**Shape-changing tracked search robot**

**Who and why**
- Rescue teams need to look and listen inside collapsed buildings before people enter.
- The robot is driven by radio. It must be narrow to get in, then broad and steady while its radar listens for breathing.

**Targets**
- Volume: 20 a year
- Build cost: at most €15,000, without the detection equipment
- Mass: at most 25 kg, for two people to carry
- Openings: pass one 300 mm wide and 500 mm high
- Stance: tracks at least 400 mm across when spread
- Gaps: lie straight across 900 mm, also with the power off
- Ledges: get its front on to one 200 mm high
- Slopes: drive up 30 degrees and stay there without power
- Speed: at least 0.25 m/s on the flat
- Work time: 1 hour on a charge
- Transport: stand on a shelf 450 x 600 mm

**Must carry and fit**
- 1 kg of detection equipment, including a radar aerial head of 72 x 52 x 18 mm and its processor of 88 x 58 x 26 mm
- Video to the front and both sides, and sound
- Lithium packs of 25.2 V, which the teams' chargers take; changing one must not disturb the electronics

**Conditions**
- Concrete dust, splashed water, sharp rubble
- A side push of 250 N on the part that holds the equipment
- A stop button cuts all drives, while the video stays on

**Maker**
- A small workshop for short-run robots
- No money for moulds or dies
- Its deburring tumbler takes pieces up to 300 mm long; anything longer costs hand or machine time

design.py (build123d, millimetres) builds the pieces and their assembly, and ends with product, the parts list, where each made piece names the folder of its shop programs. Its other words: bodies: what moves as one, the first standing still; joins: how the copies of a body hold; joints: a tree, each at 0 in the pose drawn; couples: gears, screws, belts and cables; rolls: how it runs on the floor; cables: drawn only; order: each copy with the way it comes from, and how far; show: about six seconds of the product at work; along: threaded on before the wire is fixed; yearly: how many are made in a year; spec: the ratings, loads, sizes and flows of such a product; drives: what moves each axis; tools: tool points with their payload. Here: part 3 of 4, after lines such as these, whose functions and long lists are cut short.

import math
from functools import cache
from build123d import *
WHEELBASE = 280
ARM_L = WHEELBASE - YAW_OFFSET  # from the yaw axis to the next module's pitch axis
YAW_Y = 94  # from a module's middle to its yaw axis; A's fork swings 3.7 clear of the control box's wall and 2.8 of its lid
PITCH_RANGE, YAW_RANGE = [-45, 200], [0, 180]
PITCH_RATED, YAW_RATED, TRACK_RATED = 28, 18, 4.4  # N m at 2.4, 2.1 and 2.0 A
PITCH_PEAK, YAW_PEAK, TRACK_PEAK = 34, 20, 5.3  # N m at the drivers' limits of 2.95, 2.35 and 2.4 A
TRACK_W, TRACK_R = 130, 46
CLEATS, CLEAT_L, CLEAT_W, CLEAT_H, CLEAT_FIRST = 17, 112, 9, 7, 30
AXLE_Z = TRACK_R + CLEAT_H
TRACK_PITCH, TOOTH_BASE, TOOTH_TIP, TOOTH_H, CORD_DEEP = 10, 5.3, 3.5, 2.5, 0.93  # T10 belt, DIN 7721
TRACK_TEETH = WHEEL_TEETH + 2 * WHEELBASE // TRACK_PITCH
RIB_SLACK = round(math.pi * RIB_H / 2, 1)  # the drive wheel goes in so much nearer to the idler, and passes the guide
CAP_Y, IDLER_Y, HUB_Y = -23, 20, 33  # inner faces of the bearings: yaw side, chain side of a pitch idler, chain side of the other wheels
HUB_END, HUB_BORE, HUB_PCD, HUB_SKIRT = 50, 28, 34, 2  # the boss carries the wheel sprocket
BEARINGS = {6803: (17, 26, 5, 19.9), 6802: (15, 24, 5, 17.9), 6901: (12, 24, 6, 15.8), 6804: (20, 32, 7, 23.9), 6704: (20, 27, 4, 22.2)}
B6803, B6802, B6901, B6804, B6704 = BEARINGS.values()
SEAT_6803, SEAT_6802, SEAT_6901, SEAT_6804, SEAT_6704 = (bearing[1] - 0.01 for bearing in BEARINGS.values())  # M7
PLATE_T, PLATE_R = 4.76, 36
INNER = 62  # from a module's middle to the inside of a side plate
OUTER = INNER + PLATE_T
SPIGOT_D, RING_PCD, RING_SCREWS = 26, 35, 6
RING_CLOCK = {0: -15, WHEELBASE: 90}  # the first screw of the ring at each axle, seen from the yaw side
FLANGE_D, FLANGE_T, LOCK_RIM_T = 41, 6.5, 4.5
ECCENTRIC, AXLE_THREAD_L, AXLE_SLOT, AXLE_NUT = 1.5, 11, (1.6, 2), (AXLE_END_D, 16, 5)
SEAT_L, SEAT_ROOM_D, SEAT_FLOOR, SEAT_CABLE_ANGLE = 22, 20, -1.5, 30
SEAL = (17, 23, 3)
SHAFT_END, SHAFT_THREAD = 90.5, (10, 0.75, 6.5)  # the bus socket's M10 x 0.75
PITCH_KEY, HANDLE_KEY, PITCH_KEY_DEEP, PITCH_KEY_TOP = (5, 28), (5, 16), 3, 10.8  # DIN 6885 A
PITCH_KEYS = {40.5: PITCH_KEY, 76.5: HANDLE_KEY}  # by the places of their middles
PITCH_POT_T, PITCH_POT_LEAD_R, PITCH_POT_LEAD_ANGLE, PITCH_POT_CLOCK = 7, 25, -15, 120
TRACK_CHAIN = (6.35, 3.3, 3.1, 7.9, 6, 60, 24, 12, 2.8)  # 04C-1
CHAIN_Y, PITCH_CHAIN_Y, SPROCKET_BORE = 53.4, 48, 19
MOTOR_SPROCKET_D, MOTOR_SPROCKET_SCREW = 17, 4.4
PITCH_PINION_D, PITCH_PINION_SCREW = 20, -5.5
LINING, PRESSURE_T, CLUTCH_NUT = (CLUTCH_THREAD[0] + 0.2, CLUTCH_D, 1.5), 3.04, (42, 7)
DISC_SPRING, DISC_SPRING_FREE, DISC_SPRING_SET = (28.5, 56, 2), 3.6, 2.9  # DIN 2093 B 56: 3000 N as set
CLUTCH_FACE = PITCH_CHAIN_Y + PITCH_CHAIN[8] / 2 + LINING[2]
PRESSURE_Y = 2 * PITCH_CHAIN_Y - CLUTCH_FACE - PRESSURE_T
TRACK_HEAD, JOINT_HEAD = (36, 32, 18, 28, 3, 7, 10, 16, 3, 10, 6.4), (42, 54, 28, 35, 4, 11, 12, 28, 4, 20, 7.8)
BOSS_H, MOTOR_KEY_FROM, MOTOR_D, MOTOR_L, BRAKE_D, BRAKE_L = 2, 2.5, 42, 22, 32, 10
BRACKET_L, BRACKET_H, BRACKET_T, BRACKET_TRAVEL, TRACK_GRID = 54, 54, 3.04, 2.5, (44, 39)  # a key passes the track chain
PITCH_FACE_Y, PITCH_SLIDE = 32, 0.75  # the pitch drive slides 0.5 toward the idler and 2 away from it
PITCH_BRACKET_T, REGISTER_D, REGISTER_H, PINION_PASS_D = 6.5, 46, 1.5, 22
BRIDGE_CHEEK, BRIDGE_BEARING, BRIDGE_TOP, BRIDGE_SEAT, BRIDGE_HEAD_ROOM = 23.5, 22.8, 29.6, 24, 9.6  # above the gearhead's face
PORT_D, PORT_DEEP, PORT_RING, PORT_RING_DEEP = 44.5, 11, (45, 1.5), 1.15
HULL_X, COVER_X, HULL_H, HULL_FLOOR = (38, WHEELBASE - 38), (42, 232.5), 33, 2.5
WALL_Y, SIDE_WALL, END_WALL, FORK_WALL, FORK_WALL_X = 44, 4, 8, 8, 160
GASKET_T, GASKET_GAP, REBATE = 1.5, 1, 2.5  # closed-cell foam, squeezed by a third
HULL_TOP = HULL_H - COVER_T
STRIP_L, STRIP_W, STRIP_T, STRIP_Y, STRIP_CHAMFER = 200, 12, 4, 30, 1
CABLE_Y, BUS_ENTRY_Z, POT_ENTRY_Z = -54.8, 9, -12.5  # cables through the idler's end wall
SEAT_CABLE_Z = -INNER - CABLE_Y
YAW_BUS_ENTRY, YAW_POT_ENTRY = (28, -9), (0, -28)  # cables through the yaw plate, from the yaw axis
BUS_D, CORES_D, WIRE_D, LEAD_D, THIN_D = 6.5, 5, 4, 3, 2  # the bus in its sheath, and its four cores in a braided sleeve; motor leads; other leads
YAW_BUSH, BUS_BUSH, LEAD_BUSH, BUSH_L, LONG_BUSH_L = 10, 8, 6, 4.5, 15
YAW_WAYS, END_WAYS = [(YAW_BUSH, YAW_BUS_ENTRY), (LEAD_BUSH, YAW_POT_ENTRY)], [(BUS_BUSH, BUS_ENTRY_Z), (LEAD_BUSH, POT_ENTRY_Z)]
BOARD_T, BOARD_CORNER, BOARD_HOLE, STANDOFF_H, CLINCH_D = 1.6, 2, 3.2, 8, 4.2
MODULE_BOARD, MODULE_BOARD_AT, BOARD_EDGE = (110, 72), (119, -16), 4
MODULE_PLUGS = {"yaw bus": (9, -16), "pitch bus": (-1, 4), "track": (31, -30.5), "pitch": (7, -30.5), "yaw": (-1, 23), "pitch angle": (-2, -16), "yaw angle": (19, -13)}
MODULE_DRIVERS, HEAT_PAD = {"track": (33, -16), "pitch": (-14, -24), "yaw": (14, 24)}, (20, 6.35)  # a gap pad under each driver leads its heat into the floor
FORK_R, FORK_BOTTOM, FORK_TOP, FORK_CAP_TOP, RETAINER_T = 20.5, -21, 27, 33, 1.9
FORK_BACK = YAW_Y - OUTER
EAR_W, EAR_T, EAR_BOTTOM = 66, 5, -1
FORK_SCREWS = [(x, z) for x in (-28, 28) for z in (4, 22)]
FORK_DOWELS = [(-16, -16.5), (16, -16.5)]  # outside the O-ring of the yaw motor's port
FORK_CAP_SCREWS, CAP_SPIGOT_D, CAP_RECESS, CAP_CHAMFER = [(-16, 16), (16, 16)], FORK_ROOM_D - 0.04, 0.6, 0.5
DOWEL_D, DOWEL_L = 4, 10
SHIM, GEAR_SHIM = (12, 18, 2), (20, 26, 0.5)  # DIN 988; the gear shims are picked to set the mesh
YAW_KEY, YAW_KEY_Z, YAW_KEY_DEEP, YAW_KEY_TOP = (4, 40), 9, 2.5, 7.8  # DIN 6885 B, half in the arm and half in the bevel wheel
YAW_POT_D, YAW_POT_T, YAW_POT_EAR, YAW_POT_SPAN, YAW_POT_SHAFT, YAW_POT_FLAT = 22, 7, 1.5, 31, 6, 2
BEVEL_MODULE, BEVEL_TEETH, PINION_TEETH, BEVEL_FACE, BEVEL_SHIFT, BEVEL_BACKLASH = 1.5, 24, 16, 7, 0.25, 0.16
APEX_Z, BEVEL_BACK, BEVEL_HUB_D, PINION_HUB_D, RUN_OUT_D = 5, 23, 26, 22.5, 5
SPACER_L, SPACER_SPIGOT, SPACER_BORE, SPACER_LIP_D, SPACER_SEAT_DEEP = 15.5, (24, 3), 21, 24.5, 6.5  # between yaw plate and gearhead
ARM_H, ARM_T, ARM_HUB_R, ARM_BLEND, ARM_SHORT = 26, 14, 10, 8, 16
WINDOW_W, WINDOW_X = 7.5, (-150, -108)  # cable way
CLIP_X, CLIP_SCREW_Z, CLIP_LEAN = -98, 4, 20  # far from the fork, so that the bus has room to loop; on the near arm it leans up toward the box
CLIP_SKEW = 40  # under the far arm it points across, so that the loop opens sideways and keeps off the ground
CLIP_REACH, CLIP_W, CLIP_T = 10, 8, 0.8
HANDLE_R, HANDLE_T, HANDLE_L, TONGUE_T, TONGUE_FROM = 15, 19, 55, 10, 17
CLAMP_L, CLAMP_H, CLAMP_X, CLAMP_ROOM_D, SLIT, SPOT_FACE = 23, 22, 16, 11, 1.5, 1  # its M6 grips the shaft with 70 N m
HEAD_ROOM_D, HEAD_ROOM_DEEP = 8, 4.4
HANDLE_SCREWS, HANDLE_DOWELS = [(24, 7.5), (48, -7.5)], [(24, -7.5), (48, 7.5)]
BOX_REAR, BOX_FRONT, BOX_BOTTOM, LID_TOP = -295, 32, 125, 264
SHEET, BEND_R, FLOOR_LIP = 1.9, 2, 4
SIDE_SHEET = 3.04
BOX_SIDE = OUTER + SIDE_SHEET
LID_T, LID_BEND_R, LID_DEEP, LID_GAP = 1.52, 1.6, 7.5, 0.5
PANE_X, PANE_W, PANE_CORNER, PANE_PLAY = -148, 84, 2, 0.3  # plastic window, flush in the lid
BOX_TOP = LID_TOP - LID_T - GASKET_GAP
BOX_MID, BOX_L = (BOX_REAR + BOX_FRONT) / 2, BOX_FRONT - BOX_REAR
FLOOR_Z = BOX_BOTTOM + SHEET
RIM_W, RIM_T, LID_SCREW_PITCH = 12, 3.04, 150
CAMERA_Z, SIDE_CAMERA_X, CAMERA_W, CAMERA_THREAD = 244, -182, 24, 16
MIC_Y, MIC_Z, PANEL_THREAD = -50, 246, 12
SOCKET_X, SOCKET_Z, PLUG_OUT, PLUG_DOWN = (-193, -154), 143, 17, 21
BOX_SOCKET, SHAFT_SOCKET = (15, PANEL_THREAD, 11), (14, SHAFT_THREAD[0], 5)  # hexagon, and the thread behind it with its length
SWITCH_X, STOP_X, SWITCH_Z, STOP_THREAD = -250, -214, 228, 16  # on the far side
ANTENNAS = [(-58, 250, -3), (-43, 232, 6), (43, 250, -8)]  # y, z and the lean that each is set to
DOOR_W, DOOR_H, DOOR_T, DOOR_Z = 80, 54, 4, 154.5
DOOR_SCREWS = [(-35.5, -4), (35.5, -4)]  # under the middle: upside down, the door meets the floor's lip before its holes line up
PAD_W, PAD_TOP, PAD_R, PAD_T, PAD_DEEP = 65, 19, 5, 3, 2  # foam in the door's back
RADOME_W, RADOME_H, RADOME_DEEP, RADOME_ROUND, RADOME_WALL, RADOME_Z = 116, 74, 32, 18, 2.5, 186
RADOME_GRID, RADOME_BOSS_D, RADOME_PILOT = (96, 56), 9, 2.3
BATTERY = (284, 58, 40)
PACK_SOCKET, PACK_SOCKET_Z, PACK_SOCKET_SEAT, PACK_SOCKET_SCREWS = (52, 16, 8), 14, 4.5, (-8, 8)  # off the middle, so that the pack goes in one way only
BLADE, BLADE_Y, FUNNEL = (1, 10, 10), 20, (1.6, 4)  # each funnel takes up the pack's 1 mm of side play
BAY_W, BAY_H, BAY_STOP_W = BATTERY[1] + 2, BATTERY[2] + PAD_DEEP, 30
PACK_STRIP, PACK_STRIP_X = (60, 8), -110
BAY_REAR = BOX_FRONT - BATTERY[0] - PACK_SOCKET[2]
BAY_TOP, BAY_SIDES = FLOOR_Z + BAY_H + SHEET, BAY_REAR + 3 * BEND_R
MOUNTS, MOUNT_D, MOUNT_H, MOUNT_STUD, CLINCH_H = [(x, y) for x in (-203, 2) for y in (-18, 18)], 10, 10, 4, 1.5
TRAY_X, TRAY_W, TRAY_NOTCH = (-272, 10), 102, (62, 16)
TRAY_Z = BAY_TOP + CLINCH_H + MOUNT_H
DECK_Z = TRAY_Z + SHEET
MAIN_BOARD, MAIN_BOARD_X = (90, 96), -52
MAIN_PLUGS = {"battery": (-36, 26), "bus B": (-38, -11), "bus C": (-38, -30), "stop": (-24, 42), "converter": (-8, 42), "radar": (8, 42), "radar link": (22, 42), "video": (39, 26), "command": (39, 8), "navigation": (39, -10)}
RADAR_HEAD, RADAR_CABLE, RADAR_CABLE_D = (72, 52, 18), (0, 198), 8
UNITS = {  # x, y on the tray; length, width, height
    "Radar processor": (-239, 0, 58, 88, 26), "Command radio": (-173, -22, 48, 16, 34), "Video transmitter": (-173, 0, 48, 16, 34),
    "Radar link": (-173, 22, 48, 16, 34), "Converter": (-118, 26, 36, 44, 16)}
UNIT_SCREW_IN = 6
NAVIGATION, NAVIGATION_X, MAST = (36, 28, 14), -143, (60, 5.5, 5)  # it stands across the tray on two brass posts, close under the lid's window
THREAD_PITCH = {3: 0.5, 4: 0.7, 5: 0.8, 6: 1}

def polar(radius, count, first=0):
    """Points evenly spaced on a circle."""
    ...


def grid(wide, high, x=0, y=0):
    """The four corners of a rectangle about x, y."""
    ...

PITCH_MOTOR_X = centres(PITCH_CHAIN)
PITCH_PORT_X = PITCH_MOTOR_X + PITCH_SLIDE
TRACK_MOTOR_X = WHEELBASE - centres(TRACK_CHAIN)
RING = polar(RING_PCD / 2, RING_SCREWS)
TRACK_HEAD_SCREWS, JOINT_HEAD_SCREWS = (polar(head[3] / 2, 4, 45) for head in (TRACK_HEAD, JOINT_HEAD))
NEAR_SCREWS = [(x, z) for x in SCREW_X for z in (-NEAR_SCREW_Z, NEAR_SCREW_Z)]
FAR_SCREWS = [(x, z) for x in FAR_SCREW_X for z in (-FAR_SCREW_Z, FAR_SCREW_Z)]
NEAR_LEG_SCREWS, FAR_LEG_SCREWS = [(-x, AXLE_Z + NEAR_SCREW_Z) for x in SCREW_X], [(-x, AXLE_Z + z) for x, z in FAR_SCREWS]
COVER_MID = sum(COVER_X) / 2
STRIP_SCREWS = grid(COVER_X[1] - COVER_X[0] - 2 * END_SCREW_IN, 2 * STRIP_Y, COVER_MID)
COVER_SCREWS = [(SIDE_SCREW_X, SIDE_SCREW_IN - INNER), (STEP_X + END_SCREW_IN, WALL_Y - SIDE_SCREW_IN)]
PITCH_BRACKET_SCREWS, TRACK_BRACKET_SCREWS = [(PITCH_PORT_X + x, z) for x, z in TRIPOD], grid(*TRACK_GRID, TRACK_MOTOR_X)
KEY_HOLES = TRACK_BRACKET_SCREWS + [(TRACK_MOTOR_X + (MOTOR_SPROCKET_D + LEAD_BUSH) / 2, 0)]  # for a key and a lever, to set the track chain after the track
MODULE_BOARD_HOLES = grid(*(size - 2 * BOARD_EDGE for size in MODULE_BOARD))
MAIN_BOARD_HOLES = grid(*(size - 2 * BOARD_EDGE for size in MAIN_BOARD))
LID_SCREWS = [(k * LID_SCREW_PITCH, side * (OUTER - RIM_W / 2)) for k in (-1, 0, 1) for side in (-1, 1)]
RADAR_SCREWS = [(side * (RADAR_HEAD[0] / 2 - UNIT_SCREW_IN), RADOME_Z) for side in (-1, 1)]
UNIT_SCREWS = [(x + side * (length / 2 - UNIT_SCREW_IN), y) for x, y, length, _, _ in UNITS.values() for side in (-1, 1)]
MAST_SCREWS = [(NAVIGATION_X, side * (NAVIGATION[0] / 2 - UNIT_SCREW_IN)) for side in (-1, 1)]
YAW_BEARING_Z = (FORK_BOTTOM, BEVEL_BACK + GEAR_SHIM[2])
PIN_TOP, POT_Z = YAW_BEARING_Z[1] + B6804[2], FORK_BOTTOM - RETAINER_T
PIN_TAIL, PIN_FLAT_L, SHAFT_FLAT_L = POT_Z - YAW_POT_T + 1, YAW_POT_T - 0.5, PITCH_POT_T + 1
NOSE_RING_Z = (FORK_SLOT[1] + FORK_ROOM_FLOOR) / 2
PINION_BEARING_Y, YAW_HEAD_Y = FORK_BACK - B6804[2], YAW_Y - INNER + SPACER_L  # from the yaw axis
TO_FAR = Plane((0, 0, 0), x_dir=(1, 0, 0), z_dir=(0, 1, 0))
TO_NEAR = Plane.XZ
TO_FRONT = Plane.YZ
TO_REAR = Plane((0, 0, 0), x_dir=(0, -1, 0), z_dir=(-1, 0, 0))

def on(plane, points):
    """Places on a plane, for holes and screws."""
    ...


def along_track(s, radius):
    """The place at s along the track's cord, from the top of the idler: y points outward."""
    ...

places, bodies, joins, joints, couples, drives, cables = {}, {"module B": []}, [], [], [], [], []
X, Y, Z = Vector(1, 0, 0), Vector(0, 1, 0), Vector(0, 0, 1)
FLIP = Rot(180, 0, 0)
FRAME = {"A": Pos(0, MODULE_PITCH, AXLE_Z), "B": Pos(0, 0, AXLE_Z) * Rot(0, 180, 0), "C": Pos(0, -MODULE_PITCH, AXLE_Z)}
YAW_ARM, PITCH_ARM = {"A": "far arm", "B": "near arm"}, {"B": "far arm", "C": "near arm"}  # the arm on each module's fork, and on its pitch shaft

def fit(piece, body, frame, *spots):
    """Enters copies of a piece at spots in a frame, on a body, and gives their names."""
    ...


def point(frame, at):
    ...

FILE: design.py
def heading(frame, way):
    return [round(v, 4) for v in (frame * Pos(Vector(way).normalized())).position - frame.position]


def put(names, frame=None, way=Z, travel=20):
    """A step of the assembly: the copies come from that way in the frame."""
    return {"put": names, "from": heading(frame, way), "travel": travel} if frame else {"put": names}


def drive_in(piece, body, frame, spots):
    """A step that drives screws along their own axes."""
    return put(fit(piece, body, frame, *spots), frame * spots[0])


def group(name, steps, frame, way, travel):
    """A unit that is built on the bench and then put in."""
    return [{"group": name, "steps": steps}, put(["@" + name], frame, way, travel)]


def join(kind, names, host):
    joins.extend([name, host[0], kind] for name in names)
    return names


def bearing(size, inside, outside, frame, z, housing, shaft=None):
    """Both rings of a bearing; the outer one is pressed into its housing, and the inner one on the shaft if that is named."""
    inner = fit(f"Bearing {size} inner", inside, frame, Pos(0, 0, z))
    return (join("press", inner, shaft) if shaft else inner) + join("press", fit(f"Bearing {size} outer", outside, frame, Pos(0, 0, z)), housing)


def hinge(name, parent, child, frame, way=Z, limits=None):
    joints.append({"name": name, "type": "hinge", "on": parent, "moves": child, "at": point(frame, (0, 0, 0)), "axis": heading(frame, way), **({"range": limits} if limits else {})})


def route(body, frame, d, *corners):
    """Stations of a cable that runs straight between corners and rounds each with 3.2 diameters."""
    corners = [Vector(c) for c in corners]
    ways = [(b - a).normalized() for a, b in zip(corners, corners[1:])]
    stations = [(corners[0], ways[0])]
    for corner, before, after in zip(corners[1:], ways, ways[1:]):
        half = math.radians(before.get_angle(after)) / 2
        lead, inward = 3.2 * d * math.tan(half), (after - before).normalized() * 3.2 * d * (1 / math.cos(half) - 1)
        stations += [(corner - before * lead, before), (corner + inward, before + after), (corner + after * lead, after)]
    stations.append((corners[-1], ways[-1]))
    return [[body, point(frame, at), heading(frame, way)] for at, way in stations]


def cable(d, *runs, finish="black rubber"):
    cables.append({"d": d, "finish": finish, "through": [station for run in runs for station in run]})


def gearmotor(kind, name, body, frame, turn):
    """A gearmotor's case and brake, and its shaft on a hinge of its own."""
    shaft_body = f"{kind.lower()} motor {name}"
    hinge(shaft_body, body, shaft_body, frame)
    return fit(f"{kind} gearmotor", body, frame) + fit(f"{kind} gearmotor shaft", shaft_body, frame, Rot(0, 0, turn)), fit(f"{kind} brake", body, frame), shaft_body


def chain_drive(kind, name, turn):
    """A gearmotor on its bracket, with its sprocket. It slides tail first into the centre box."""
    x, y, chain_y, head, bracket, top, screw, screws, set_screw = {
        "Track": (TRACK_MOTOR_X, WALL_Y, CHAIN_Y, TRACK_HEAD, "Motor bracket", BRACKET_T, "Sunk screw M3x8", TRACK_HEAD_SCREWS, MOTOR_SPROCKET_SCREW),
        "Pitch": (PITCH_MOTOR_X, PITCH_FACE_Y, PITCH_CHAIN_Y, JOINT_HEAD, "Pitch bracket", PITCH_BRACKET_T + REGISTER_H, "Sunk screw M4x16", JOINT_HEAD_SCREWS, PITCH_PINION_SCREW)}[kind]
    body, wall = f"module {name}", FRAME[name] * TO_FAR.offset(y).location * Pos(x, 0)
    motor, brake, shaft_body = gearmotor(kind, name, body, wall, turn)
    at_chain = wall * Pos(0, 0, chain_y - y) * Rot(0, 0, turn)
    sprocket = fit(f"{kind} motor sprocket", shaft_body, at_chain)
    steps = group(f"{kind.lower()} drive {name}", [
        put(motor + brake), put(fit(bracket, body, wall), wall, Z, 35), drive_in(screw, body, wall, on(Plane.XY.offset(top), screws)),
        put(sprocket, wall, Z, 30), drive_in("Set screw", shaft_body, at_chain, [Pos(0, head[6] / 2 + 3, set_screw) * Rot(-90, 0, 0)])], wall, Z, 130)
    return steps, motor, sprocket, shaft_body


def wheel(body, axle_body, frame, axle, pitch=False):
    """A drum closes round an axle or a pitch shaft, whose shoulders stand between the two bearings."""
    drum = fit("Wheel drum", body, frame, Rot(0, 0, 90))
    hub = join("press", fit("Wheel cap", body, frame, Pos(0, 0, IDLER_Y + CAP_Y) * FLIP) if pitch else fit("Wheel hub", body, frame), drum)
    cap = join("press", fit("Wheel cap", body, frame), drum)
    return drum, [
        put(hub), put(bearing(6803, axle_body, body, frame, IDLER_Y if pitch else HUB_Y, hub), frame, -Z), put(axle, frame, -Z, 80), put(drum, frame, -Z, 110),
        *group(f"cap of the {body}", [put(cap), put(bearing(6803, axle_body, body, frame, CAP_Y - B6803[2], cap), frame)], frame, -Z, 50)]


def axle_unit(name, part, x):
    """A wheel on its eccentric axle, with both flanges."""
    body, wheel_body, clock = f"module {name}", f"{part} {name}", RING_CLOCK[x]
    axis, (near, far) = FRAME[name] * TO_FAR.location * Pos(x, 0), ring_frames(name, x)
    drum, steps = wheel(wheel_body, body, axis, fit("Axle", body, axis, Rot(0, 0, -clock)))
    sprocket = fit("Wheel sprocket", wheel_body, axis, Pos(0, 0, CHAIN_Y)) if x else []
    if sprocket:
        steps += [put(sprocket, axis, Z, 30), drive_in("Sunk screw M3x10", wheel_body, axis, on(Plane.XY.offset(CHAIN_Y + TRACK_CHAIN[8] / 2), polar(HUB_PCD / 2, 4)))]
    hinge(f"track {name}" if x else wheel_body, body, wheel_body, FRAME[name] * Pos(x, 0), -Y if name == "B" else Y)
    return steps + [put(fit("Axle flange", body, near), near), put(fit("Lock flange", body, far), far, Z, 25)], drum, sprocket


def pitch_unit(name):
    """An idler on its pitch shaft, with the slip clutch, both bearing seats and the potentiometer."""
    body, wheel_body, arm = f"module {name}", f"idler {name}", PITCH_ARM[name]
    axis, (near, far) = FRAME[name] * TO_FAR.location, ring_frames(name, 0)
    shafts[arm] = fit("Pitch shaft", arm, axis)
    drum, steps = wheel(wheel_body, arm, axis, shafts[arm], True)
    keys = [axis * TO_REAR.offset(B6803[0] / 2 - PITCH_KEY_DEEP).location * Pos(0, y) * Rot(0, 0, 90) for y in PITCH_KEYS]
    sprocket, springs = fit("Pitch sprocket", arm, axis, Pos(0, 0, PITCH_CHAIN_Y)), PRESSURE_Y - 2 * DISC_SPRING_SET
    stack = [fit("Clutch lining", arm, axis, Pos(0, 0, CLUTCH_FACE - LINING[2])), sprocket, fit("Clutch lining", arm, axis, Pos(0, 0, PRESSURE_Y + PRESSURE_T)),
             fit("Pressure plate", arm, axis, Pos(0, 0, PRESSURE_Y)), fit("Disc spring", arm, axis, Pos(0, 0, PRESSURE_Y) * FLIP), fit("Disc spring", arm, axis, Pos(0, 0, springs)),
             fit("Clutch nut", arm, axis, Pos(0, 0, springs - CLUTCH_NUT[1]))]
    steps += [put(fit("Pitch key", arm, keys[0]), keys[0], Z, 5), *group(f"clutch {name}", [put(fit("Clutch hub", arm, axis)), *[put(names, axis, -Z, 30) for names in stack]], axis, Z, 70)]
    inner, outer = fit("Inner seat", body, near), fit("Outer seat", body, far)
    at_pot, at_bush = near * Pos(0, 0, -SEAT_L), near * Rot(0, 0, SEAT_CABLE_ANGLE) * Pos(FLANGE_D / 2, 0, SEAT_CABLE_Z) * Rot(0, 90, 0)
    steps += group(f"inner seat {name}", [
        put(inner), put(join("press", fit("Seat bush", body, at_bush), inner), at_bush), put(bearing(6802, arm, body, near, -SEAT_L, inner), near, -Z),
        put(fit("Pitch potentiometer", body, at_pot) + fit("Pitch potentiometer rotor", arm, axis, Pos(0, 0, SEAT_L - INNER + 0.5)), near, -Z),
        drive_in("Button screw M3x12", body, at_pot, [Pos(*p, -PITCH_POT_T) * FLIP for p in polar(RING_PCD / 2, 2, PITCH_POT_CLOCK)])], near, Z, 30)
    steps += group(f"outer seat {name}", [
        put(outer), put(bearing(6803, arm, body, far, -FLANGE_T, outer), far, -Z), put(join("press", fit("Lip seal", body, far, Pos(0, 0, PLATE_T - SEAL[2])), outer), far)], far, Z, 40)
    hinge(wheel_body, arm, wheel_body, FRAME[name], Y)
    return steps + [put(fit("Handle key", arm, keys[1]), keys[1]), put(fit("Shaft socket", arm, axis, Pos(0, 0, SHAFT_END)), axis)], drum, sprocket


def ring_frames(name, x):
    """The insides of both side plates at an axle, turned to the first screw of its rings."""
    return [FRAME[name] * plane.offset(INNER).location * Pos(x, 0) * Rot(0, 0, hand * RING_CLOCK[x]) for plane, hand in ((TO_NEAR, 1), (TO_FAR, -1))]


def fork_frame(name):
    return FRAME[name] * Pos(ARM_L, -YAW_Y)


def clip_seat(name):
    """Where the clip sits, in the fork's frame: under the arm of A, and on the outer face of the arm of B."""
    if name == "A":
        return Pos(CLIP_X, 0, -ARM_H / 2) * Rot(180, 0, -CLIP_SKEW)
    return TO_NEAR.offset(ARM_T / 2).location * Pos(CLIP_X, CLIP_SCREW_Z) * Rot(0, 0, -CLIP_LEAN)

def build_yaw_plate(name, near):
    """The steps that fit the near plate with its yaw gearmotor, and those that later add the fork, the bevel gears and the arm with its handle."""
    body, arm_body, frame = f"module {name}", YAW_ARM[name], fork_frame(name)
    at_motor, phase = near * Pos(ARM_L, APEX_Z), 180 / PINION_TEETH  # a tooth of the pinion points at the wheel
    at_pinion = at_motor * Pos(0, 0, YAW_Y - INNER) * Rot(0, 0, phase) * FLIP
    motor, brake, motor_body = gearmotor("Yaw", name, body, at_motor * Pos(0, 0, -SPACER_L), phase)
    plate, spacer, pinion = fit("Yaw plate", body, near), fit("Yaw spacer", body, at_motor), fit("Bevel pinion", motor_body, at_pinion)
    first = group(f"yaw drive {name}", [
        put(plate), put(join("press", fit("Dowel", body, near, *[Pos(ARM_L + x, z, 0.3) for x, z in FORK_DOWELS]), plate), near),
        *group(f"yaw spacer {name}", [put(spacer), put(bearing(6704, motor_body, body, at_motor, SPACER_SEAT_DEEP - SPACER_L - B6704[2], spacer), near, -Z)], near, -Z, 20),
        put(motor + brake, near, -Z, 40), drive_in("Sunk screw M4x30", body, at_motor, on(Plane.XY.offset(PLATE_T), JOINT_HEAD_SCREWS))], near, Z, 110)
    first.append(put(join("press", [fit(piece, body, near, Pos(ARM_L + x, z, PLATE_T))[0] for piece, (_, (x, z)) in zip(("Yaw bush", "Long lead bush"), YAW_WAYS)], plate), near))

    fork, cap, arm, pin = fit("Yaw fork", body, frame), fit("Fork cap", body, frame), fit("Link arm", arm_body, frame), fit("Yaw pin", arm_body, frame)
    bevel, key = fit("Bevel wheel", arm_body, frame, Pos(0, 0, APEX_Z)), frame * TO_REAR.offset(B6901[0] / 2 - YAW_KEY_DEEP).location * Pos(0, YAW_KEY_Z) * Rot(0, 0, 90)
    face = frame * TO_NEAR.offset(ARM_T / 2).location
    at_handle, at_clip = face * Pos(-ARM_L, 0), frame * clip_seat(name)
    handle = fit("Link handle", arm_body, at_handle)
    handles[arm_body] = handle, at_handle
    later = [
        *group(f"fork of {name}", [
            put(fork), put(bearing(6901, arm_body, body, frame, YAW_BEARING_Z[0], fork, pin), frame, -Z),
            *group(f"pinion of {name}", [
                put(pinion), put(fit("Gear shim", motor_body, at_pinion, Pos(0, 0, PINION_BEARING_Y - GEAR_SHIM[2])), at_pinion, Z, 30),
                put(bearing(6804, motor_body, body, at_pinion, PINION_BEARING_Y, fork, pinion), at_pinion, Z, 30)], frame, Y, 25)], frame, -Y, 40),
        drive_in("Cap screw M4x16", body, frame, on(TO_NEAR.offset(EAR_T - FORK_BACK), FORK_SCREWS)), put(fit("Shim", arm_body, frame, Pos(0, 0, -ARM_H / 2 - SHIM[2])), frame, Z, 50),
        *group(f"arm of {name}", [
            put(arm), put(join("press", fit("Dowel", arm_body, at_handle, *on(Plane.XY.offset(-DOWEL_L / 2), HANDLE_DOWELS)), arm), face), put(handle, face),
            drive_in("Cap screw M4x16", arm_body, at_handle, on(Plane.XY.offset(TONGUE_T - HEAD_ROOM_DEEP), HANDLE_SCREWS)),
            put(fit("Cable clip", arm_body, at_clip), at_clip), drive_in("Clip screw", arm_body, at_clip, [Pos(0, 0, 2 * CLIP_T)])], frame, -Y, 40),
        *group(f"bevel wheel of {name}", [put(bevel), put(fit("Nose O-ring", arm_body, frame, Pos(0, 0, NOSE_RING_Z)), frame, -Z)], frame, Z, 30),
        *group(f"pin of {name}", [put(pin), put(fit("Yaw key", arm_body, key), key)], frame, Z, 70), put(fit("Gear shim", arm_body, frame, Pos(0, 0, BEVEL_BACK)), frame),
        *group(f"fork cap of {name}", [put(cap), put(bearing(6804, arm_body, body, frame, YAW_BEARING_Z[1], cap, bevel), frame, -Z)], frame, Z, 20),
        drive_in("Painted screw M3x12", body, frame, on(Plane.XY.offset(FORK_CAP_TOP), FORK_CAP_SCREWS)), put(fit("Bearing retainer", body, frame, Pos(0, 0, POT_Z)), frame, -Z),
        put(fit("Yaw potentiometer", body, frame, Pos(0, 0, POT_Z)) + fit("Yaw potentiometer rotor", arm_body, frame, Pos(0, 0, PIN_TAIL)), frame, -Z),
        drive_in("Button screw M3x8", body, frame, [Pos(*p, POT_Z - YAW_POT_EAR) * FLIP for p in polar(YAW_POT_SPAN / 2, 2)])]
    couples.append({"follows": motor_body, "drive": f"yaw {name}", "ratio": BEVEL_TEETH / PINION_TEETH, "between": pinion + bevel})
    drives.append({"joint": f"yaw {name}", "by": motor, "rated": YAW_RATED, "peak": YAW_PEAK, "speed": 90, "brake": True})
    return first, later


def build_module(name):
    """The steps that build one module. Every lead is threaded before its plug's shell is put on, and is plugged in before the cover is closed."""
    body, frame = f"module {name}", FRAME[name]
    has_yaw, has_pitch = name in YAW_ARM, name in PITCH_ARM
    near, far = (frame * plane.offset(INNER).location for plane in (TO_NEAR, TO_FAR))
    wall, pocket = (frame * TO_FAR.offset(y).location for y in (WALL_Y, PITCH_FACE_Y))
    outside, ring_screw = Plane.XY.offset(PLATE_T), "Painted hub screw" if has_yaw else "Hub screw"

    # Centre box with its board, bushes and chain drives
    hull = fit("Centre box", body, frame)
    floor = frame * Pos(*MODULE_BOARD_AT, -HULL_H)
    end_wall = [(piece, frame * Pos(HULL_X[0], CABLE_Y, z) * Rot(0, -90, 0)) for piece, (_, z) in zip(("bus bush", "lead bush"), END_WAYS)]
    ports = [side * Pos(x, z, -PORT_RING_DEEP / 2) for side, x, z in ((pocket, PITCH_PORT_X, 0), (wall, TRACK_MOTOR_X, 0), (near, ARM_L, APEX_Z))]
    steps = [
        put(hull), put(join("press", fit("Standoff", body, floor, *on(Plane.XY, MODULE_BOARD_HOLES)), hull), frame, -Z),
        put(join("glue", fit("Thermal pad", body, floor, *on(Plane.XY.offset((HULL_FLOOR + STANDOFF_H) / 2), MODULE_DRIVERS.values())), hull), frame, Z, 70),
        put(fit("Module board", body, floor, Pos(0, 0, STANDOFF_H)), frame, Z, 70), drive_in("Button screw M3x6", body, floor, on(Plane.XY.offset(STANDOFF_H + BOARD_T), MODULE_BOARD_HOLES)),
        put([join("press", fit(("Long " if has_pitch else "Blind ") + piece, body, at), hull)[0] for piece, at in end_wall], frame, -X),
        *[put(fit("Port O-ring", body, at), at, Z, 35) for at in ports]]
    track_steps, track_motor, track_pinion, track_shaft = chain_drive("Track", name, 180)
    steps += [*track_steps, drive_in("Button screw M3x8", body, wall, on(Plane.XY.offset(BRACKET_T), TRACK_BRACKET_SCREWS))]
    if has_pitch:
        pitch_steps, pitch_motor, pitch_pinion, pitch_shaft = chain_drive("Pitch", name, 0)
        steps += pitch_steps
    else:
        steps += [put(fit("Blanking plate", body, pocket, Pos(PITCH_PORT_X, 0)), pocket, Z, 35), drive_in("Button screw M5x10", body, pocket, on(Plane.XY.offset(BRACKET_T), PITCH_BRACKET_SCREWS))]

    # Near plate, idler and yaw fork. Where the control box stands on B, its legs' screws take the place of the plates'
    plate_steps, fork_steps = build_yaw_plate(name, near) if has_yaw else ([put(fit("Outer plate", body, near), near)], [])
    unit, idler, pitch_wheel = pitch_unit(name) if has_pitch else axle_unit(name, "idler", 0)
    steps += [*plate_steps, drive_in("Plate screw", body, near, on(outside, [(x, z) for x, z in NEAR_SCREWS if name != "B" or z > 0])),
              *group(f"idler {name} unit", unit, far, Z, 150), drive_in(ring_screw, body, ring_frames(name, 0)[0], on(outside, RING)), *fork_steps]

    # Cover and slide strips
    strips = [(COVER_MID, side * STRIP_Y, HULL_H) for side in (-1, 1)]
    steps += [put(fit("Cover gasket", body, frame, Pos(0, 0, HULL_TOP - (GASKET_GAP + GASKET_T) / 2)), frame), put(fit("Cover", body, frame, Pos(0, 0, HULL_TOP)), frame),
              drive_in("Button screw M3x8", body, frame, on(Plane.XY.offset(HULL_H), COVER_SCREWS))]
    for side in (frame, frame * FLIP):
        steps += [put(fit("Slide strip", body, side, *on(Plane.XY, strips)), side), drive_in("Sunk screw M3x12", body, side, on(Plane.XY.offset(HULL_H + STRIP_T), STRIP_SCREWS))]

    # The track is hung over the idler, and the drive wheel goes in inside it. Chains and tracks run round, but are listed on their module's body
    at_track = frame * (Pos(WHEELBASE, 0) * Rot(0, 180, 0) if name == "B" else Pos()) * TO_NEAR.location
    track = fit("Track", body, at_track)
    cleats = [along_track(CLEAT_FIRST + k * TRACK_TEETH * TRACK_PITCH / CLEATS, TRACK_R) for k in range(CLEATS)]
    unit, drum, track_wheel = axle_unit(name, "drive wheel", WHEELBASE)
    steps += [*group(f"track {name} with cleats", [put(track), *[put(join("glue", fit("Cleat", body, at_track, at), track), at_track * at, Y, 10) for at in cleats]], far, Z, 160),
              {"group": f"drive wheel {name} unit", "steps": unit},
              {"put": [f"@drive wheel {name} unit"], "path": [[length * v for v in heading(frame, way)] for way, length in ((Y, math.ceil(PLATE_T)), (-X, RIB_SLACK), (Y, 150))]},
              drive_in(ring_screw, body, ring_frames(name, WHEELBASE)[0], on(outside, RING)), put(fit("Chain case", body, frame, TO_FAR.location), far, Z, 55)]
    couples.append({"follows": f"idler {name}", "drive": f"track {name}", "between": idler + drum, "belt": track[0]})
    tracks.append([f"track {name}", drum[0]])

    # Chains, closed with a joining link
    chain = fit("Track chain", body, frame * TO_FAR.offset(CHAIN_Y).location, Pos(WHEELBASE, 0) * Rot(0, 0, 180))
    steps.append({"put": chain, "in_place": "opened"})
    couples.append({"follows": track_shaft, "drive": f"track {name}", "between": track_pinion + track_wheel, "belt": chain[0]})
    drives.append({"joint": f"track {name}", "by": track_motor, "rated": TRACK_RATED, "peak": TRACK_PEAK, "speed": 420, "brake": True})
    if has_pitch:
        chain, at_bridge = fit("Pitch chain", body, frame * TO_FAR.offset(PITCH_CHAIN_Y).location), pocket * Pos(PITCH_MOTOR_X, 0)
        bridge = fit("Pitch bridge", body, at_bridge)
        steps += [{"put": chain, "in_place": "opened"}, *group(f"bridge {name}", [put(bridge), put(bearing(6901, pitch_shaft, body, at_bridge, BRIDGE_BEARING, bridge), far, -Z, 25)], far, Z, 40),
                  drive_in("Cap screw M5x35", body, pocket, on(Plane.XY.offset(BRIDGE_SEAT), PITCH_BRACKET_SCREWS))]
        couples.append({"follows": pitch_shaft, "drive": f"pitch {name}", "between": pitch_pinion + pitch_wheel, "belt": chain[0]})
        drives.append({"joint": f"pitch {name}", "by": pitch_motor, "rated": PITCH_RATED, "peak": PITCH_PEAK, "speed": 70, "brake": True})

    # Far plate; then the track is tensioned, and after it its chain
    plate, rings = fit("Chain plate", body, far), {x: ring_frames(name, x)[1] for x in RING_CLOCK}
    steps += [put(plate, far, Z, 45), drive_in("Hub screw", body, Pos(), [ring * Pos(*p, PLATE_T) for ring in rings.values() for p in RING])]
    if name != "B":
        steps.append(drive_in("Plate screw", body, far, on(outside, FAR_SCREWS)))
    return steps + [drive_in("Axle nut", body, Pos(), [ring * Pos(ECCENTRIC, 0, PLATE_T) for x, ring in rings.items() if x or not has_pitch]),
                    put(join("press", fit("Blind lead bush", body, far, *on(outside, KEY_HOLES)), plate), far)]


def couple_up(fork):
    """The steps that draw an arm's handle tight on the next module's pitch shaft, and plug the bus into that shaft's end."""
    arm_body, frame = YAW_ARM[fork], fork_frame(fork)
    handle, at_handle = handles[arm_body]
    join("clamp", handle, shafts[arm_body])
    plug = fit("Bus plug", arm_body, frame, TO_FAR.offset(SHAFT_END - YAW_Y).location * Pos(-ARM_L, 0) * Rot(0, 0, 90))
    return [drive_in("Cap screw M6x20", arm_body, at_handle, [Pos(-CLAMP_X, CLAMP_H / 2 - SPOT_FACE, HANDLE_T / 2) * Rot(-90, 0, 0)]),
            {"put": plug, "path": [[length * v for v in heading(frame, way)] for way, length in ((Y, 6), (-X, 80))]}]


WORLD = Pos()
NEAR_WALL = TO_NEAR.offset(BOX_SIDE).location  # x forward, y up
FAR_WALL = Plane((0, BOX_SIDE, 0), x_dir=(-1, 0, 0), z_dir=(0, 1, 0)).location  # x rearward, y up
FRONT_WALL = TO_FRONT.offset(BOX_FRONT).location  # x to the far side, y up
REAR_WALL = TO_REAR.offset(-BOX_REAR).location  # x to the near side, y up


def build_box():
    """The steps that weld and equip the control box."""
    body, inside = "module B", Pos(0, 0, -SHEET) * FLIP

    def lowered(names, wall, out):
        """A step for what is lowered through the open top and then moved up to a wall."""
        piece, number = names[0].rsplit("-", 1)
        inward, y = Vector(heading(wall, -Z)) * out, places[piece][int(number) - 1].position.Y
        return {"put": names, "path": [list(inward), *([[0, -y / 2, 0]] if inward.X and y else []), [0, 0, LID_TOP - BOX_BOTTOM]]}

    def fitting(piece, nut, frame, wall, out=30):
        return [put(fit(piece, body, frame), frame, Z, 35), lowered(fit(nut, body, frame, Pos(0, 0, -wall) * FLIP), frame, out)]

    def clinched(host, frame, spots):
        """A step that presses nuts into a sheet, before that is welded."""
        return put(join("press", fit("Clinch nut", body, frame, *spots), host), frame * spots[0])

    floor, bay = fit("Box floor", body, WORLD), fit("Battery bay", body, WORLD)
    near, far = fit("Box near side", body, NEAR_WALL, Pos(0, 0, -SIDE_SHEET)), fit("Box far side", body, TO_NEAR.offset(-BOX_SIDE).location)
    front, rim = fit("Box front", body, FRONT_WALL, Pos(0, 0, -SHEET)), fit("Box rim", body, WORLD, Pos(BOX_MID, 0, BOX_TOP - RIM_T))
    for names, host in ((bay + near + far + front + rim, floor), (near + far + rim, front), (near + far, rim)):  # TIG
        join("weld", names, host)
    at_socket = TO_FRONT.offset(BAY_REAR).location * Pos(0, FLOOR_Z + PACK_SOCKET_Z)
    steps = [
        put(floor),
        *group("battery bay", [put(bay), clinched(bay, WORLD, on(Plane.XY.offset(BAY_TOP), MOUNTS)), clinched(bay, at_socket, [Pos(y, 0) * inside for y in PACK_SOCKET_SCREWS])], WORLD, Z, 20),
        *group("front wall", [put(front), clinched(front, FRONT_WALL, [Pos(y, DOOR_Z + z) * inside for y, z in DOOR_SCREWS])], WORLD, X, 20),
        put(near, WORLD, -Y), put(far, WORLD, Y), put(rim, WORLD), put(fit("Rubber mount", body, WORLD, *on(Plane.XY.offset(BAY_TOP + CLINCH_H), MOUNTS)), WORLD, Z, 110),
        put(fit("Pack socket", body, at_socket), WORLD, X, 310), drive_in("Button screw M3x8", body, at_socket, [Pos(y, 0, PACK_SOCKET_SEAT) for y in PACK_SOCKET_SCREWS]),
        {"put": join("glue", fit("Pack strip", body, WORLD, Pos(PACK_STRIP_X, 0, FLOOR_Z + BAY_H - PAD_T)), bay), "path": [[0, 0, -10], [240, 0, 0]]}]

    # Radar and radome on the rear wall
    steps += [put(fit("Radar head", body, REAR_WALL, Pos(0, RADOME_Z)), REAR_WALL), drive_in("Button screw M3x6", body, REAR_WALL, [Pos(*p) * inside for p in RADAR_SCREWS]),
              put(join("press", fit("Bus bush", body, REAR_WALL, Pos(-RADAR_CABLE[0], RADAR_CABLE[1]) * inside), floor), WORLD, X),
              put(fit("Radome", body, REAR_WALL, Pos(0, RADOME_Z)), REAR_WALL, Z, 30)]
    steps += [lowered(fit("Tapping screw", body, REAR_WALL, Pos(*p) * inside), REAR_WALL, 25) for p in grid(*RADOME_GRID, 0, RADOME_Z)]
    for y, z, _ in ANTENNAS:
        at = REAR_WALL * Pos(-y, z)
        steps += [lowered(fit("Antenna socket", body, at), at, 30), put(fit("Antenna nut", body, at), at)]
    for x in SOCKET_X:
        steps += fitting("Bus socket", "Panel nut M12", NEAR_WALL * Pos(x, SOCKET_Z), SIDE_SHEET, 18)

    # The tray is equipped on the bench
    tray, at_board = fit("Tray", body, WORLD, Pos(0, 0, TRAY_Z)), Pos(MAIN_BOARD_X, 0, TRAY_Z)
    steps += group("tray", [
        put(tray), put(join("press", fit("Standoff", body, at_board, *on(Plane.XY, MAIN_BOARD_HOLES)), tray), WORLD, -Z),
        put([fit(unit, body, WORLD, Pos(x, y, DECK_Z))[0] for unit, (x, y, *_) in UNITS.items()], WORLD),
        *group("navigation unit on its posts", [
            put(fit("Navigation unit", body, WORLD, Pos(NAVIGATION_X, 0, DECK_Z + MAST[0]) * Rot(0, 0, 90))), put(fit("Mast", body, WORLD, *on(Plane.XY.offset(DECK_Z), MAST_SCREWS)), WORLD, -Z)], WORLD, Z, 40),
        drive_in("Button screw M3x6", body, WORLD, [Pos(*p, TRAY_Z) * FLIP for p in UNIT_SCREWS + MAST_SCREWS]),
        put(fit("Main board", body, at_board, Pos(0, 0, STANDOFF_H)), WORLD), drive_in("Button screw M3x6", body, at_board, on(Plane.XY.offset(STANDOFF_H + BOARD_T), MAIN_BOARD_HOLES))], WORLD, Z, 100)
    steps.append(drive_in("Button screw M3x6", body, WORLD, on(Plane.XY.offset(DECK_Z), MOUNTS)))

    # Cameras, microphone and switches
    for wall, x, thickness in ((FRONT_WALL, 0, SHEET), (NEAR_WALL, SIDE_CAMERA_X, SIDE_SHEET), (FAR_WALL, -SIDE_CAMERA_X, SIDE_SHEET)):
        steps += fitting("Camera", "Panel nut M16", wall * Pos(x, CAMERA_Z), thickness)
    steps += fitting("Microphone", "Panel nut M12", FRONT_WALL * Pos(MIC_Y, MIC_Z), SHEET)
    at = FAR_WALL * Pos(-SWITCH_X, SWITCH_Z)
    steps += [lowered(fit("Main switch", body, at), at, 42), put(fit("Switch guard", body, TO_FAR.offset(BOX_SIDE).location, Pos(0, -SWITCH_Z)), at, Z, 30),
              put(fit("Panel nut M12", body, at, Pos(0, 0, SHEET)), at, Z, 35), *fitting("Stop button", "Panel nut M16", FAR_WALL * Pos(-STOP_X, SWITCH_Z, SHEET), SIDE_SHEET + SHEET)]

    # Battery, door and lid; the pack is drawn out to be charged
    at_door, at_lid = FRONT_WALL * Pos(0, DOOR_Z), Pos(BOX_MID, 0, BOX_TOP)
    door, lid = fit("Battery door", body, at_door), fit("Lid", body, at_lid, Pos(0, 0, GASKET_GAP))
    return steps + [
        put(fit("Battery", body, WORLD, Pos(BOX_FRONT - BATTERY[0], 0, FLOOR_Z)), WORLD, X, 300),
        *group("door", [put(door), put(join("glue", fit("Door pad", body, at_door, Pos(0, 0, PAD_DEEP - PAD_T)), door), WORLD, -X)], WORLD, X, 20),
        drive_in("Painted screw M3x8", body, at_door, on(Plane.XY.offset(DOOR_T), DOOR_SCREWS)),
        put(fit("Lid gasket", body, at_lid, Pos(0, 0, (GASKET_GAP - GASKET_T) / 2)), WORLD), put(fit("Lid spacer", body, at_lid, *on(Plane.XY, LID_SCREWS)), WORLD),
        *group("lid", [put(lid), put(join("glue", fit("Lid window", body, WORLD, Pos(PANE_X, 0, BOX_TOP + GASKET_GAP)), lid), WORLD, -Z)], WORLD, Z, 20),
        drive_in("Lid screw", body, at_lid, on(Plane.XY.offset(GASKET_GAP + LID_T), LID_SCREWS))]


shafts, handles, tracks = {}, {}, []
hinge("pitch B", "module B", "far arm", FRAME["B"], -Y, PITCH_RANGE)  # lifts A
hinge("yaw A", "far arm", "module A", fork_frame("A"), -Z, YAW_RANGE)  # swings A ahead into line
hinge("yaw B", "module B", "near arm", fork_frame("B"), Z, YAW_RANGE)  # swings C behind into line
hinge("pitch C", "near arm", "module C", FRAME["C"], -Y, PITCH_RANGE)  # lifts C
order = build_module("B") + group("control box", build_box(), WORLD, Z, 90)
order += [drive_in("Leg screw", "module B", wall, [Pos(side * x, z) for x, z in screws]) for wall, side, screws in ((NEAR_WALL, 1, NEAR_LEG_SCREWS), (FAR_WALL, -1, FAR_LEG_SCREWS))]
order += [put(fit("Bus plug", "module B", NEAR_WALL, *[Pos(x, SOCKET_Z) for x in SOCKET_X]), NEAR_WALL)]
order += [put(fit("Antenna", "module B", REAR_WALL, *[Pos(-y, z) * Rot(0, 0, lean) for y, z, lean in ANTENNAS]), REAR_WALL)]
order += group("module A", build_module("A"), WORLD, Y, 40) + couple_up("A")
order += group("module C", build_module("C"), WORLD, -Y, 40) + couple_up("B")


# ---------------------------------------------------------------- Cables

PITCH_POT_LEAD = polar(PITCH_POT_LEAD_R, 1, PITCH_POT_LEAD_ANGLE + RING_CLOCK[0])[0]


def down_to(plug, height):
    """The last two corners of a cable that drops into a socket of a module board."""
    x, y = (a + b for a, b in zip(MODULE_BOARD_AT, MODULE_PLUGS[plug]))
    return (x, y, height), (x, y, STANDOFF_H + BOARD_T - HULL_H)


def wire_module(name):
    """The leads of a module's motors and potentiometers. A motor's lead holds its three phases, its Hall sensors and its brake."""
    def lead(d, *corners):
        cable(d, route(f"module {name}", FRAME[name], d, *corners))

    drop = down_to("track", 10)
    lead(WIRE_D, (drop[0][0], WALL_Y - TRACK_HEAD[1] - MOTOR_L - BRAKE_L, 10), *drop)
    if name in PITCH_ARM:
        (x, z), drop = PITCH_POT_LEAD, down_to("pitch", BRAKE_D / 4)
        lead(WIRE_D, (PITCH_MOTOR_X + BRAKE_D / 2 * math.cos(math.radians(30)), *drop[0][1:]), *drop)
        lead(LEAD_D, (x, SEAT_L - INNER, z), (x, CABLE_Y, POT_ENTRY_Z), (58, CABLE_Y, POT_ENTRY_Z), (70, -56, POT_ENTRY_Z), (102, -56, POT_ENTRY_Z), (116, -48, -1), *down_to("pitch angle", -1))
    if name in YAW_ARM:
        y, z = SPACER_L - INNER + JOINT_HEAD[1] + MOTOR_L / 2, YAW_POT_ENTRY[1]
        lead(WIRE_D, *[(ARM_L + x, y, APEX_Z + z) for r in (MOTOR_D / 2, MOTOR_D / 2 + 14) for x, z in polar(r, 1, 145)], *down_to("yaw", 25))
        lead(LEAD_D, (ARM_L, YAW_POT_D / 2 - YAW_Y, z), (ARM_L, -42, z), (178, -42, -21), (162, -39, -1), *down_to("yaw angle", -1))


def yaw_entry(name, *corners):
    """The bus from outside, through the bush beside the fork and under the yaw motor to the board."""
    x, z = ARM_L + YAW_BUS_ENTRY[0], YAW_BUS_ENTRY[1]
    return route(f"module {name}", FRAME[name], BUS_D, *corners, (x, -33.5, z), (197, -33.5, -22), (170, -33.5, -21), (170, -33, 27), *down_to("yaw bus", 27))


def pitch_exit(name):
    """The bus from a module's board through its hollow pitch shaft to the socket in the shaft's end."""
    # In the shaft, where they twist 125 degrees each way, its cores lie loose in their sleeve
    bend = BUS_ENTRY_Z / math.tan(math.radians(SEAT_CABLE_ANGLE + RING_CLOCK[0]))
    inside = route(f"module {name}", FRAME[name], CORES_D, *down_to("pitch bus", 22)[::-1], (118, -50, 22), (80, -53, 22), (62, CABLE_Y, BUS_ENTRY_Z),
                   (bend, CABLE_Y, BUS_ENTRY_Z), (0, CABLE_Y, 0), (0, CAP_Y, 0))
    return inside + route(PITCH_ARM[name], FRAME[name], CORES_D, (0, INNER, 0), (0, SHAFT_END - SHAFT_SOCKET[2], 0))


def past_clip(seat, along):
    """The place so far along the line on which the bus runs through an arm's clip, from the clip's middle."""
    return (seat * Pos(along, -CLIP_REACH, CLIP_T + BUS_D / 2)).position


def along_arm(fork):
    """The bus from the plug on a pitch shaft to the clip: under the far arm's edge, or through the near arm's window."""
    start, plug, seat = PLUG_DOWN - ARM_L, SHAFT_END + PLUG_OUT - YAW_Y, clip_seat(fork)
    if fork == "A":
        corners = [(start + 7, plug, 0), (start + 34, plug - 2, past_clip(seat, 0).Z), past_clip(seat, -19)]
    else:
        corners = [(sum(WINDOW_X) / 2 - 18, plug, 0), past_clip(seat, -15)]
    return route(YAW_ARM[fork], fork_frame(fork), BUS_D, (start, plug, 0), *corners, past_clip(seat, CLIP_W / 2))


def main_plug(name):
    return MAIN_BOARD_X + MAIN_PLUGS[name][0], MAIN_PLUGS[name][1], TRAY_Z + STANDOFF_H + BOARD_T


def top_of(unit, along=0, across=0):
    x, y, _, _, height = UNITS[unit]
    return x + along, y + across, DECK_Z + height


def box_lead(d, start, *corners, end, height=None, finish="black rubber"):
    """A lead in the control box; with a height it drops onto its end from there."""
    cable(d, route("module B", WORLD, d, start, *corners, *([(*end[:2], height)] if height else []), end), finish=finish)


def wire_box():
    cell_z, riser = FLOOR_Z + PACK_SOCKET_Z, TRAY_X[0] - 8
    terminal, (x, y, z) = OUTER - 28, main_plug("battery")
    # The battery's two wires run side by side along the far wall, away from the compass
    box_lead(LEAD_D, (BAY_REAR, BLADE_Y, cell_z), (riser, BLADE_Y, cell_z), (riser, BLADE_Y, SWITCH_Z), (SWITCH_X - 5, BLADE_Y, SWITCH_Z), end=(SWITCH_X - 5, terminal, SWITCH_Z), finish="red rubber")
    box_lead(LEAD_D, (SWITCH_X + 5, terminal, SWITCH_Z), (SWITCH_X + 5, 24, SWITCH_Z), (-226, 30, 216), (-204, 56, 212), (x, 56, 212), end=(x, y + 3.8, z), height=212, finish="red rubber")
    box_lead(LEAD_D, (BAY_REAR, -BLADE_Y, cell_z), (riser - 6, -BLADE_Y, cell_z), (riser - 6, 56, 170), (riser - 6, 56, 208), (-116, 56, 208), (-105, 26, 212), end=(x, y - 3.8, z), height=212)
    box_lead(THIN_D, (STOP_X, BOX_SIDE + SHEET - 28, SWITCH_Z), (STOP_X, 36, SWITCH_Z), end=main_plug("stop"), height=SWITCH_Z)
    for plug, x, height in zip(("bus B", "bus C"), SOCKET_X, (226, 212)):
        start, y = main_plug(plug), TRAY_NOTCH[1] / 2 - TRAY_W / 2 + 1
        box_lead(CORES_D, start, (*start[:2], height), (x, y, height), (x, y, SOCKET_Z), end=(x, BOX_SOCKET[2] - BOX_SIDE, SOCKET_Z))
    for d, start, end, height in (
            (LEAD_D, main_plug("converter"), top_of("Converter"), 218), (THIN_D, main_plug("radar"), top_of("Radar processor", 14, 26), 249),
            (THIN_D, main_plug("radar link"), top_of("Radar link", 18), 236), (THIN_D, main_plug("video"), top_of("Video transmitter", 18, 3), 232),
            (THIN_D, main_plug("command"), top_of("Command radio", 18, -2), 236), (THIN_D, top_of("Radar processor", 20, 10), top_of("Radar link", -6, -3), 234)):
        box_lead(d, start, (*start[:2], height), end=end, height=height)
    box_lead(THIN_D, (NAVIGATION_X + NAVIGATION[1] / 2, -10, DECK_Z + MAST[0] + NAVIGATION[2] / 2), end=main_plug("navigation"), height=DECK_Z + MAST[0] + NAVIGATION[2] / 2)
    box_lead(CORES_D, (BOX_REAR - BUSH_L, *RADAR_CABLE), end=(UNITS["Radar processor"][0] - UNITS["Radar processor"][2] / 2, *RADAR_CABLE))
    box_lead(THIN_D, (BOX_FRONT - 20, 0, CAMERA_Z), (0, 0, CAMERA_Z), (-20, 0, 241), end=top_of("Video transmitter", 8), height=241)
    for side in (-1, 1):
        box_lead(THIN_D, (SIDE_CAMERA_X, side * (BOX_SIDE - 20), CAMERA_Z), end=top_of("Video transmitter", -9, side * 4), height=CAMERA_Z)
    box_lead(THIN_D, (BOX_FRONT - 16, MIC_Y, MIC_Z), (UNITS["Video transmitter"][0], -30, MIC_Z), end=top_of("Video transmitter", 0, -4), height=MIC_Z)
    for (y, z, _), radio in zip(ANTENNAS, ("Command radio", "Video transmitter", "Radar link")):  # RG178
        box_lead(THIN_D, (BOX_REAR + 11, y, z), (BOX_REAR + 25, y, z), end=top_of(radio, -19), height=z + 4, finish="brown plastic")


for module in FRAME:
    wire_module(module)
for module in PITCH_ARM:
    cable(CORES_D, pitch_exit(module))
wire_box()
BUS_X, BUS_Z, PLUG_Y, PLUG_Z = ARM_L + YAW_BUS_ENTRY[0], YAW_BUS_ENTRY[1], -BOX_SIDE - PLUG_OUT, SOCKET_Z - PLUG_DOWN
# Box to B: it turns down close to the plate, so that the arm passes it in line
cable(BUS_D, yaw_entry("B", (-SOCKET_X[0], PLUG_Y, AXLE_Z - PLUG_Z), (-SOCKET_X[0], PLUG_Y, -55), (BUS_X - 2.5, -OUTER - 22, -43.5), (BUS_X, -OUTER - 22, BUS_Z)))
# B to A: it crosses under the arm and lies round its hub, and unwinds into a loop beside the arm as A swings out
wrap, bow = ARM_HUB_R + BUS_D / 2 + 0.75, [past_clip(clip_seat("A"), along) for along in (CLIP_W / 2, 21)]
sag = route("far arm", fork_frame("A"), BUS_D, *bow, (-38, -wrap, bow[0].Z), (-FORK_R, -wrap, BUS_Z), (0, -wrap, BUS_Z))[1:-1]
cable(BUS_D, along_arm("A"), sag, yaw_entry("A", (ARM_L, -YAW_Y - wrap, BUS_Z), (ARM_L + 9, -YAW_Y - wrap, BUS_Z), (BUS_X, 5 - YAW_Y, BUS_Z)))
# C to the box: its loop beside B's fork opens as the arm swings out, and stays in the gap that C leaves in the row
rise = [past_clip(fork_frame("B") * clip_seat("B"), along) for along in (CLIP_W / 2, 60)]

loop = [*rise, (rise[1].X, -108, 114), (-108, -108, 114), (-108, -90, 72), (SOCKET_X[1], PLUG_Y, 72), (SOCKET_X[1], PLUG_Y, PLUG_Z)]
cable(BUS_D, along_arm("B"), route("module B", WORLD, BUS_D, *loop)[4:])


# ---------------------------------------------------------------- Pieces

PLATE_YELLOW, BOX_YELLOW = "#d6ae0e paint", "#e89c10 paint"
AL6061, AL7075, AL5052, C45, CRMO = "aluminium 6061-T6", "aluminium 7075-T6", "aluminium 5052-H32", "steel C45", "alloy steel 42CrMo4"


def made(material, finish, **more):
    return {"material": material, "finish": finish, **more}


def bought(name, material, finish, grams=None, *threads):
    return {"bought": name, "material": material, "finish": finish, **({"grams": grams} if grams else {}), **({"threads": list(threads)} if threads else {})}


def thread(male, d, pitch, start, end, x=0, y=0):
    return {"male": male, "d": d, "pitch": pitch, "from": [x, y, start], "to": [x, y, end]}


def base_threads(length):
    return [thread(False, 3, 0.5, 0, 6, side * (length / 2 - UNIT_SCREW_IN)) for side in (-1, 1)]


SCREWS = {
    "Hub screw": ("ISO10642", 3, 10, "blackened steel"), "Painted hub screw": ("ISO10642", 3, 10, PLATE_YELLOW), "Plate screw": ("ISO10642", 4, 12, PLATE_YELLOW),
    "Sunk screw M3x8": ("ISO10642", 3, 8, "blackened steel"), "Sunk screw M3x10": ("ISO10642", 3, 10, "blackened steel"), "Sunk screw M3x12": ("ISO10642", 3, 12, "stainless steel"),
    "Sunk screw M4x16": ("ISO10642", 4, 16, "blackened steel"), "Sunk screw M4x30": ("ISO10642", 4, 30, "blackened steel"),
    "Painted screw M3x8": ("ISO10642", 3, 8, BOX_YELLOW), "Painted screw M3x12": ("ISO10642", 3, 12, PLATE_YELLOW),
    "Button screw M3x6": ("ISO7380", 3, 6, "stainless steel"), "Button screw M3x8": ("ISO7380", 3, 8, "stainless steel"), "Button screw M3x12": ("ISO7380", 3, 12, "stainless steel"),
    "Button screw M5x10": ("ISO7380", 5, 10, "stainless steel"),
    "Clip screw": ("ISO7380", 3, 8, "stainless steel"), "Lid screw": ("ISO7380", 3, 6, BOX_YELLOW), "Leg screw": ("ISO7380", 4, 16, BOX_YELLOW),
    "Cap screw M4x16": ("ISO4762", 4, 16, "blackened steel"), "Cap screw M5x35": ("ISO4762", 5, 35, "blackened steel"), "Cap screw M6x20": ("ISO4762", 6, 20, "blackened steel"),
    "Set screw": ("ISO4026", 3, 3, "blackened steel")}
# One motor for all seven: 42 mN m an ampere, 100 mN m at 4700 rpm; gearhead and chain or bevel pair pass 70% of its torque.
MOTOR = "flat brushless 24 V 50 W with Hall encoder and spring-applied brake"
JOINT_GEARHEAD = "planetary gear motor 42 mm, 196:1, 15 N m, 22 N m at peak, 390 N across the shaft, 24 rpm"
GEARMOTORS = {  # as sold, its gearhead, and the grams of gearhead and motor
    "Track": (f"planetary gear motor 36 mm, 36:1, 3 N m, 250 N across the shaft, 140 rpm, {MOTOR} 0.07 N m", TRACK_HEAD, 310),
    "Pitch": (f"{JOINT_GEARHEAD}, {MOTOR} 0.14 N m", JOINT_HEAD, 510), "Yaw": (f"{JOINT_GEARHEAD}, {MOTOR} 0.07 N m", JOINT_HEAD, 510)}
UNITS_SOLD = {
    "Radar processor": ("life-detection radar processor, 12 V 6 W", 180), "Command radio": ("radio modem 433 MHz, 12 V 2 W", 45), "Video transmitter": ("four-channel video and sound transmitter, 12 V 4 W", 50),
    "Radar link": ("wireless data link 2.4 GHz, 12 V 2 W", 45), "Converter": ("isolated DC converter 18-36 V to 12 V, 30 W", 55), "Navigation unit": ("compass, inclinometer and satellite receiver, 5 V 0.5 W", 25)}
PITCH_POT, YAW_POT = "through-shaft potentiometer 5k, 17 mm bore", "hollow-shaft potentiometer 22 mm, 5k, 6 mm bore"

pieces = {
    "Cleat": made("rubber NR", "black rubber"), "Wheel drum": made(AL6061, "aluminium"), "Wheel hub": made(AL6061, "aluminium"), "Wheel cap": made(AL6061, "aluminium"),
    "Axle": made(AL7075, "aluminium"), "Axle flange": made(AL6061, PLATE_YELLOW), "Lock flange": made(AL6061, PLATE_YELLOW), "Outer seat": made(AL6061, PLATE_YELLOW), "Inner seat": made(AL6061, PLATE_YELLOW),
    "Pitch shaft": made(CRMO, "nickel plated"), "Wheel sprocket": made(C45, "blackened steel"), "Pitch sprocket": made(C45, "blackened steel"), "Pitch motor sprocket": made(C45, "blackened steel"),
    "Clutch hub": made(C45, "blackened steel"), "Pressure plate": made("mild steel S235", "blackened steel"),
    "Motor bracket": made(AL6061, "aluminium"), "Pitch bracket": made(AL6061, "aluminium"), "Pitch bridge": made(AL6061, "aluminium"), "Blanking plate": made(AL6061, "aluminium"),
    "Outer plate": made(AL6061, PLATE_YELLOW), "Chain plate": made(AL6061, PLATE_YELLOW), "Yaw plate": made(AL6061, PLATE_YELLOW), "Chain case": made("PETG", "black plastic"),
    "Centre box": made(AL6061, "aluminium"), "Cover": made(AL5052, "aluminium"), "Cover gasket": made("foam", "black rubber"), "Slide strip": made("HDPE", "white plastic"),
    "Module board": made("FR4", "green"), "Main board": made("FR4", "green"),
    "Yaw fork": made(AL7075, PLATE_YELLOW), "Fork cap": made(AL7075, PLATE_YELLOW), "Bearing retainer": made(AL5052, PLATE_YELLOW), "Yaw spacer": made(AL6061, "aluminium"),
    "Yaw pin": made(CRMO, "blackened steel"), "Link arm": made(AL7075, PLATE_YELLOW), "Link handle": made(C45, PLATE_YELLOW),
    "Box near side": made(AL5052, BOX_YELLOW), "Box far side": made(AL5052, BOX_YELLOW), "Box floor": made(AL5052, BOX_YELLOW), "Box front": made(AL5052, BOX_YELLOW),
    "Box rim": made(AL5052, BOX_YELLOW), "Battery bay": made(AL5052, BOX_YELLOW), "Switch guard": made(AL5052, BOX_YELLOW),
    "Lid": made(AL5052, BOX_YELLOW), "Lid window": made("ASA", "#e89c10 plastic"), "Lid gasket": made("foam", "black rubber"),
    "Battery door": made(AL6061, BOX_YELLOW), "Door pad": made("foam", "black rubber"), "Pack strip": made("foam", "black rubber"),
    "Radome": made("ASA", "#dfa53c plastic"), "Tray": made(AL5052, "aluminium")}
for piece, entry in pieces.items():
    entry["folder"] = piece.lower().replace(" ", "_")
for piece, (standard, d, length, finish) in SCREWS.items():
    pieces[piece] = {"bought": f"{standard} M{d}x{length}", "finish": finish}
for size in BEARINGS:
    pieces.update({f"Bearing {size} {ring}": {"bought": f"BEARING {size}"} for ring in ("inner", "outer")})
for ring, grams in (("inner", 2), ("outer", 4)):
    pieces[f"Bearing 6704 {ring}"] = bought("sealed thin-section ball bearing 6704, 20 x 27 x 4", "bearing steel 100Cr6", "steel", grams)
for kind, (name, head, grams) in GEARMOTORS.items():
    screw, deep, shaft = head[4], head[5], {TRACK_HEAD: 16, JOINT_HEAD: 34}[head]
    pieces[f"{kind} gearmotor"] = bought(name, "steel", "grey steel", grams - shaft, *[thread(False, screw, THREAD_PITCH[screw], 0, -deep, *p) for p in polar(head[3] / 2, 4, 45)])
    pieces[f"{kind} gearmotor shaft"], pieces[f"{kind} brake"] = bought(name, "steel", "steel", shaft), bought(name, "steel", "blackened steel", 60)
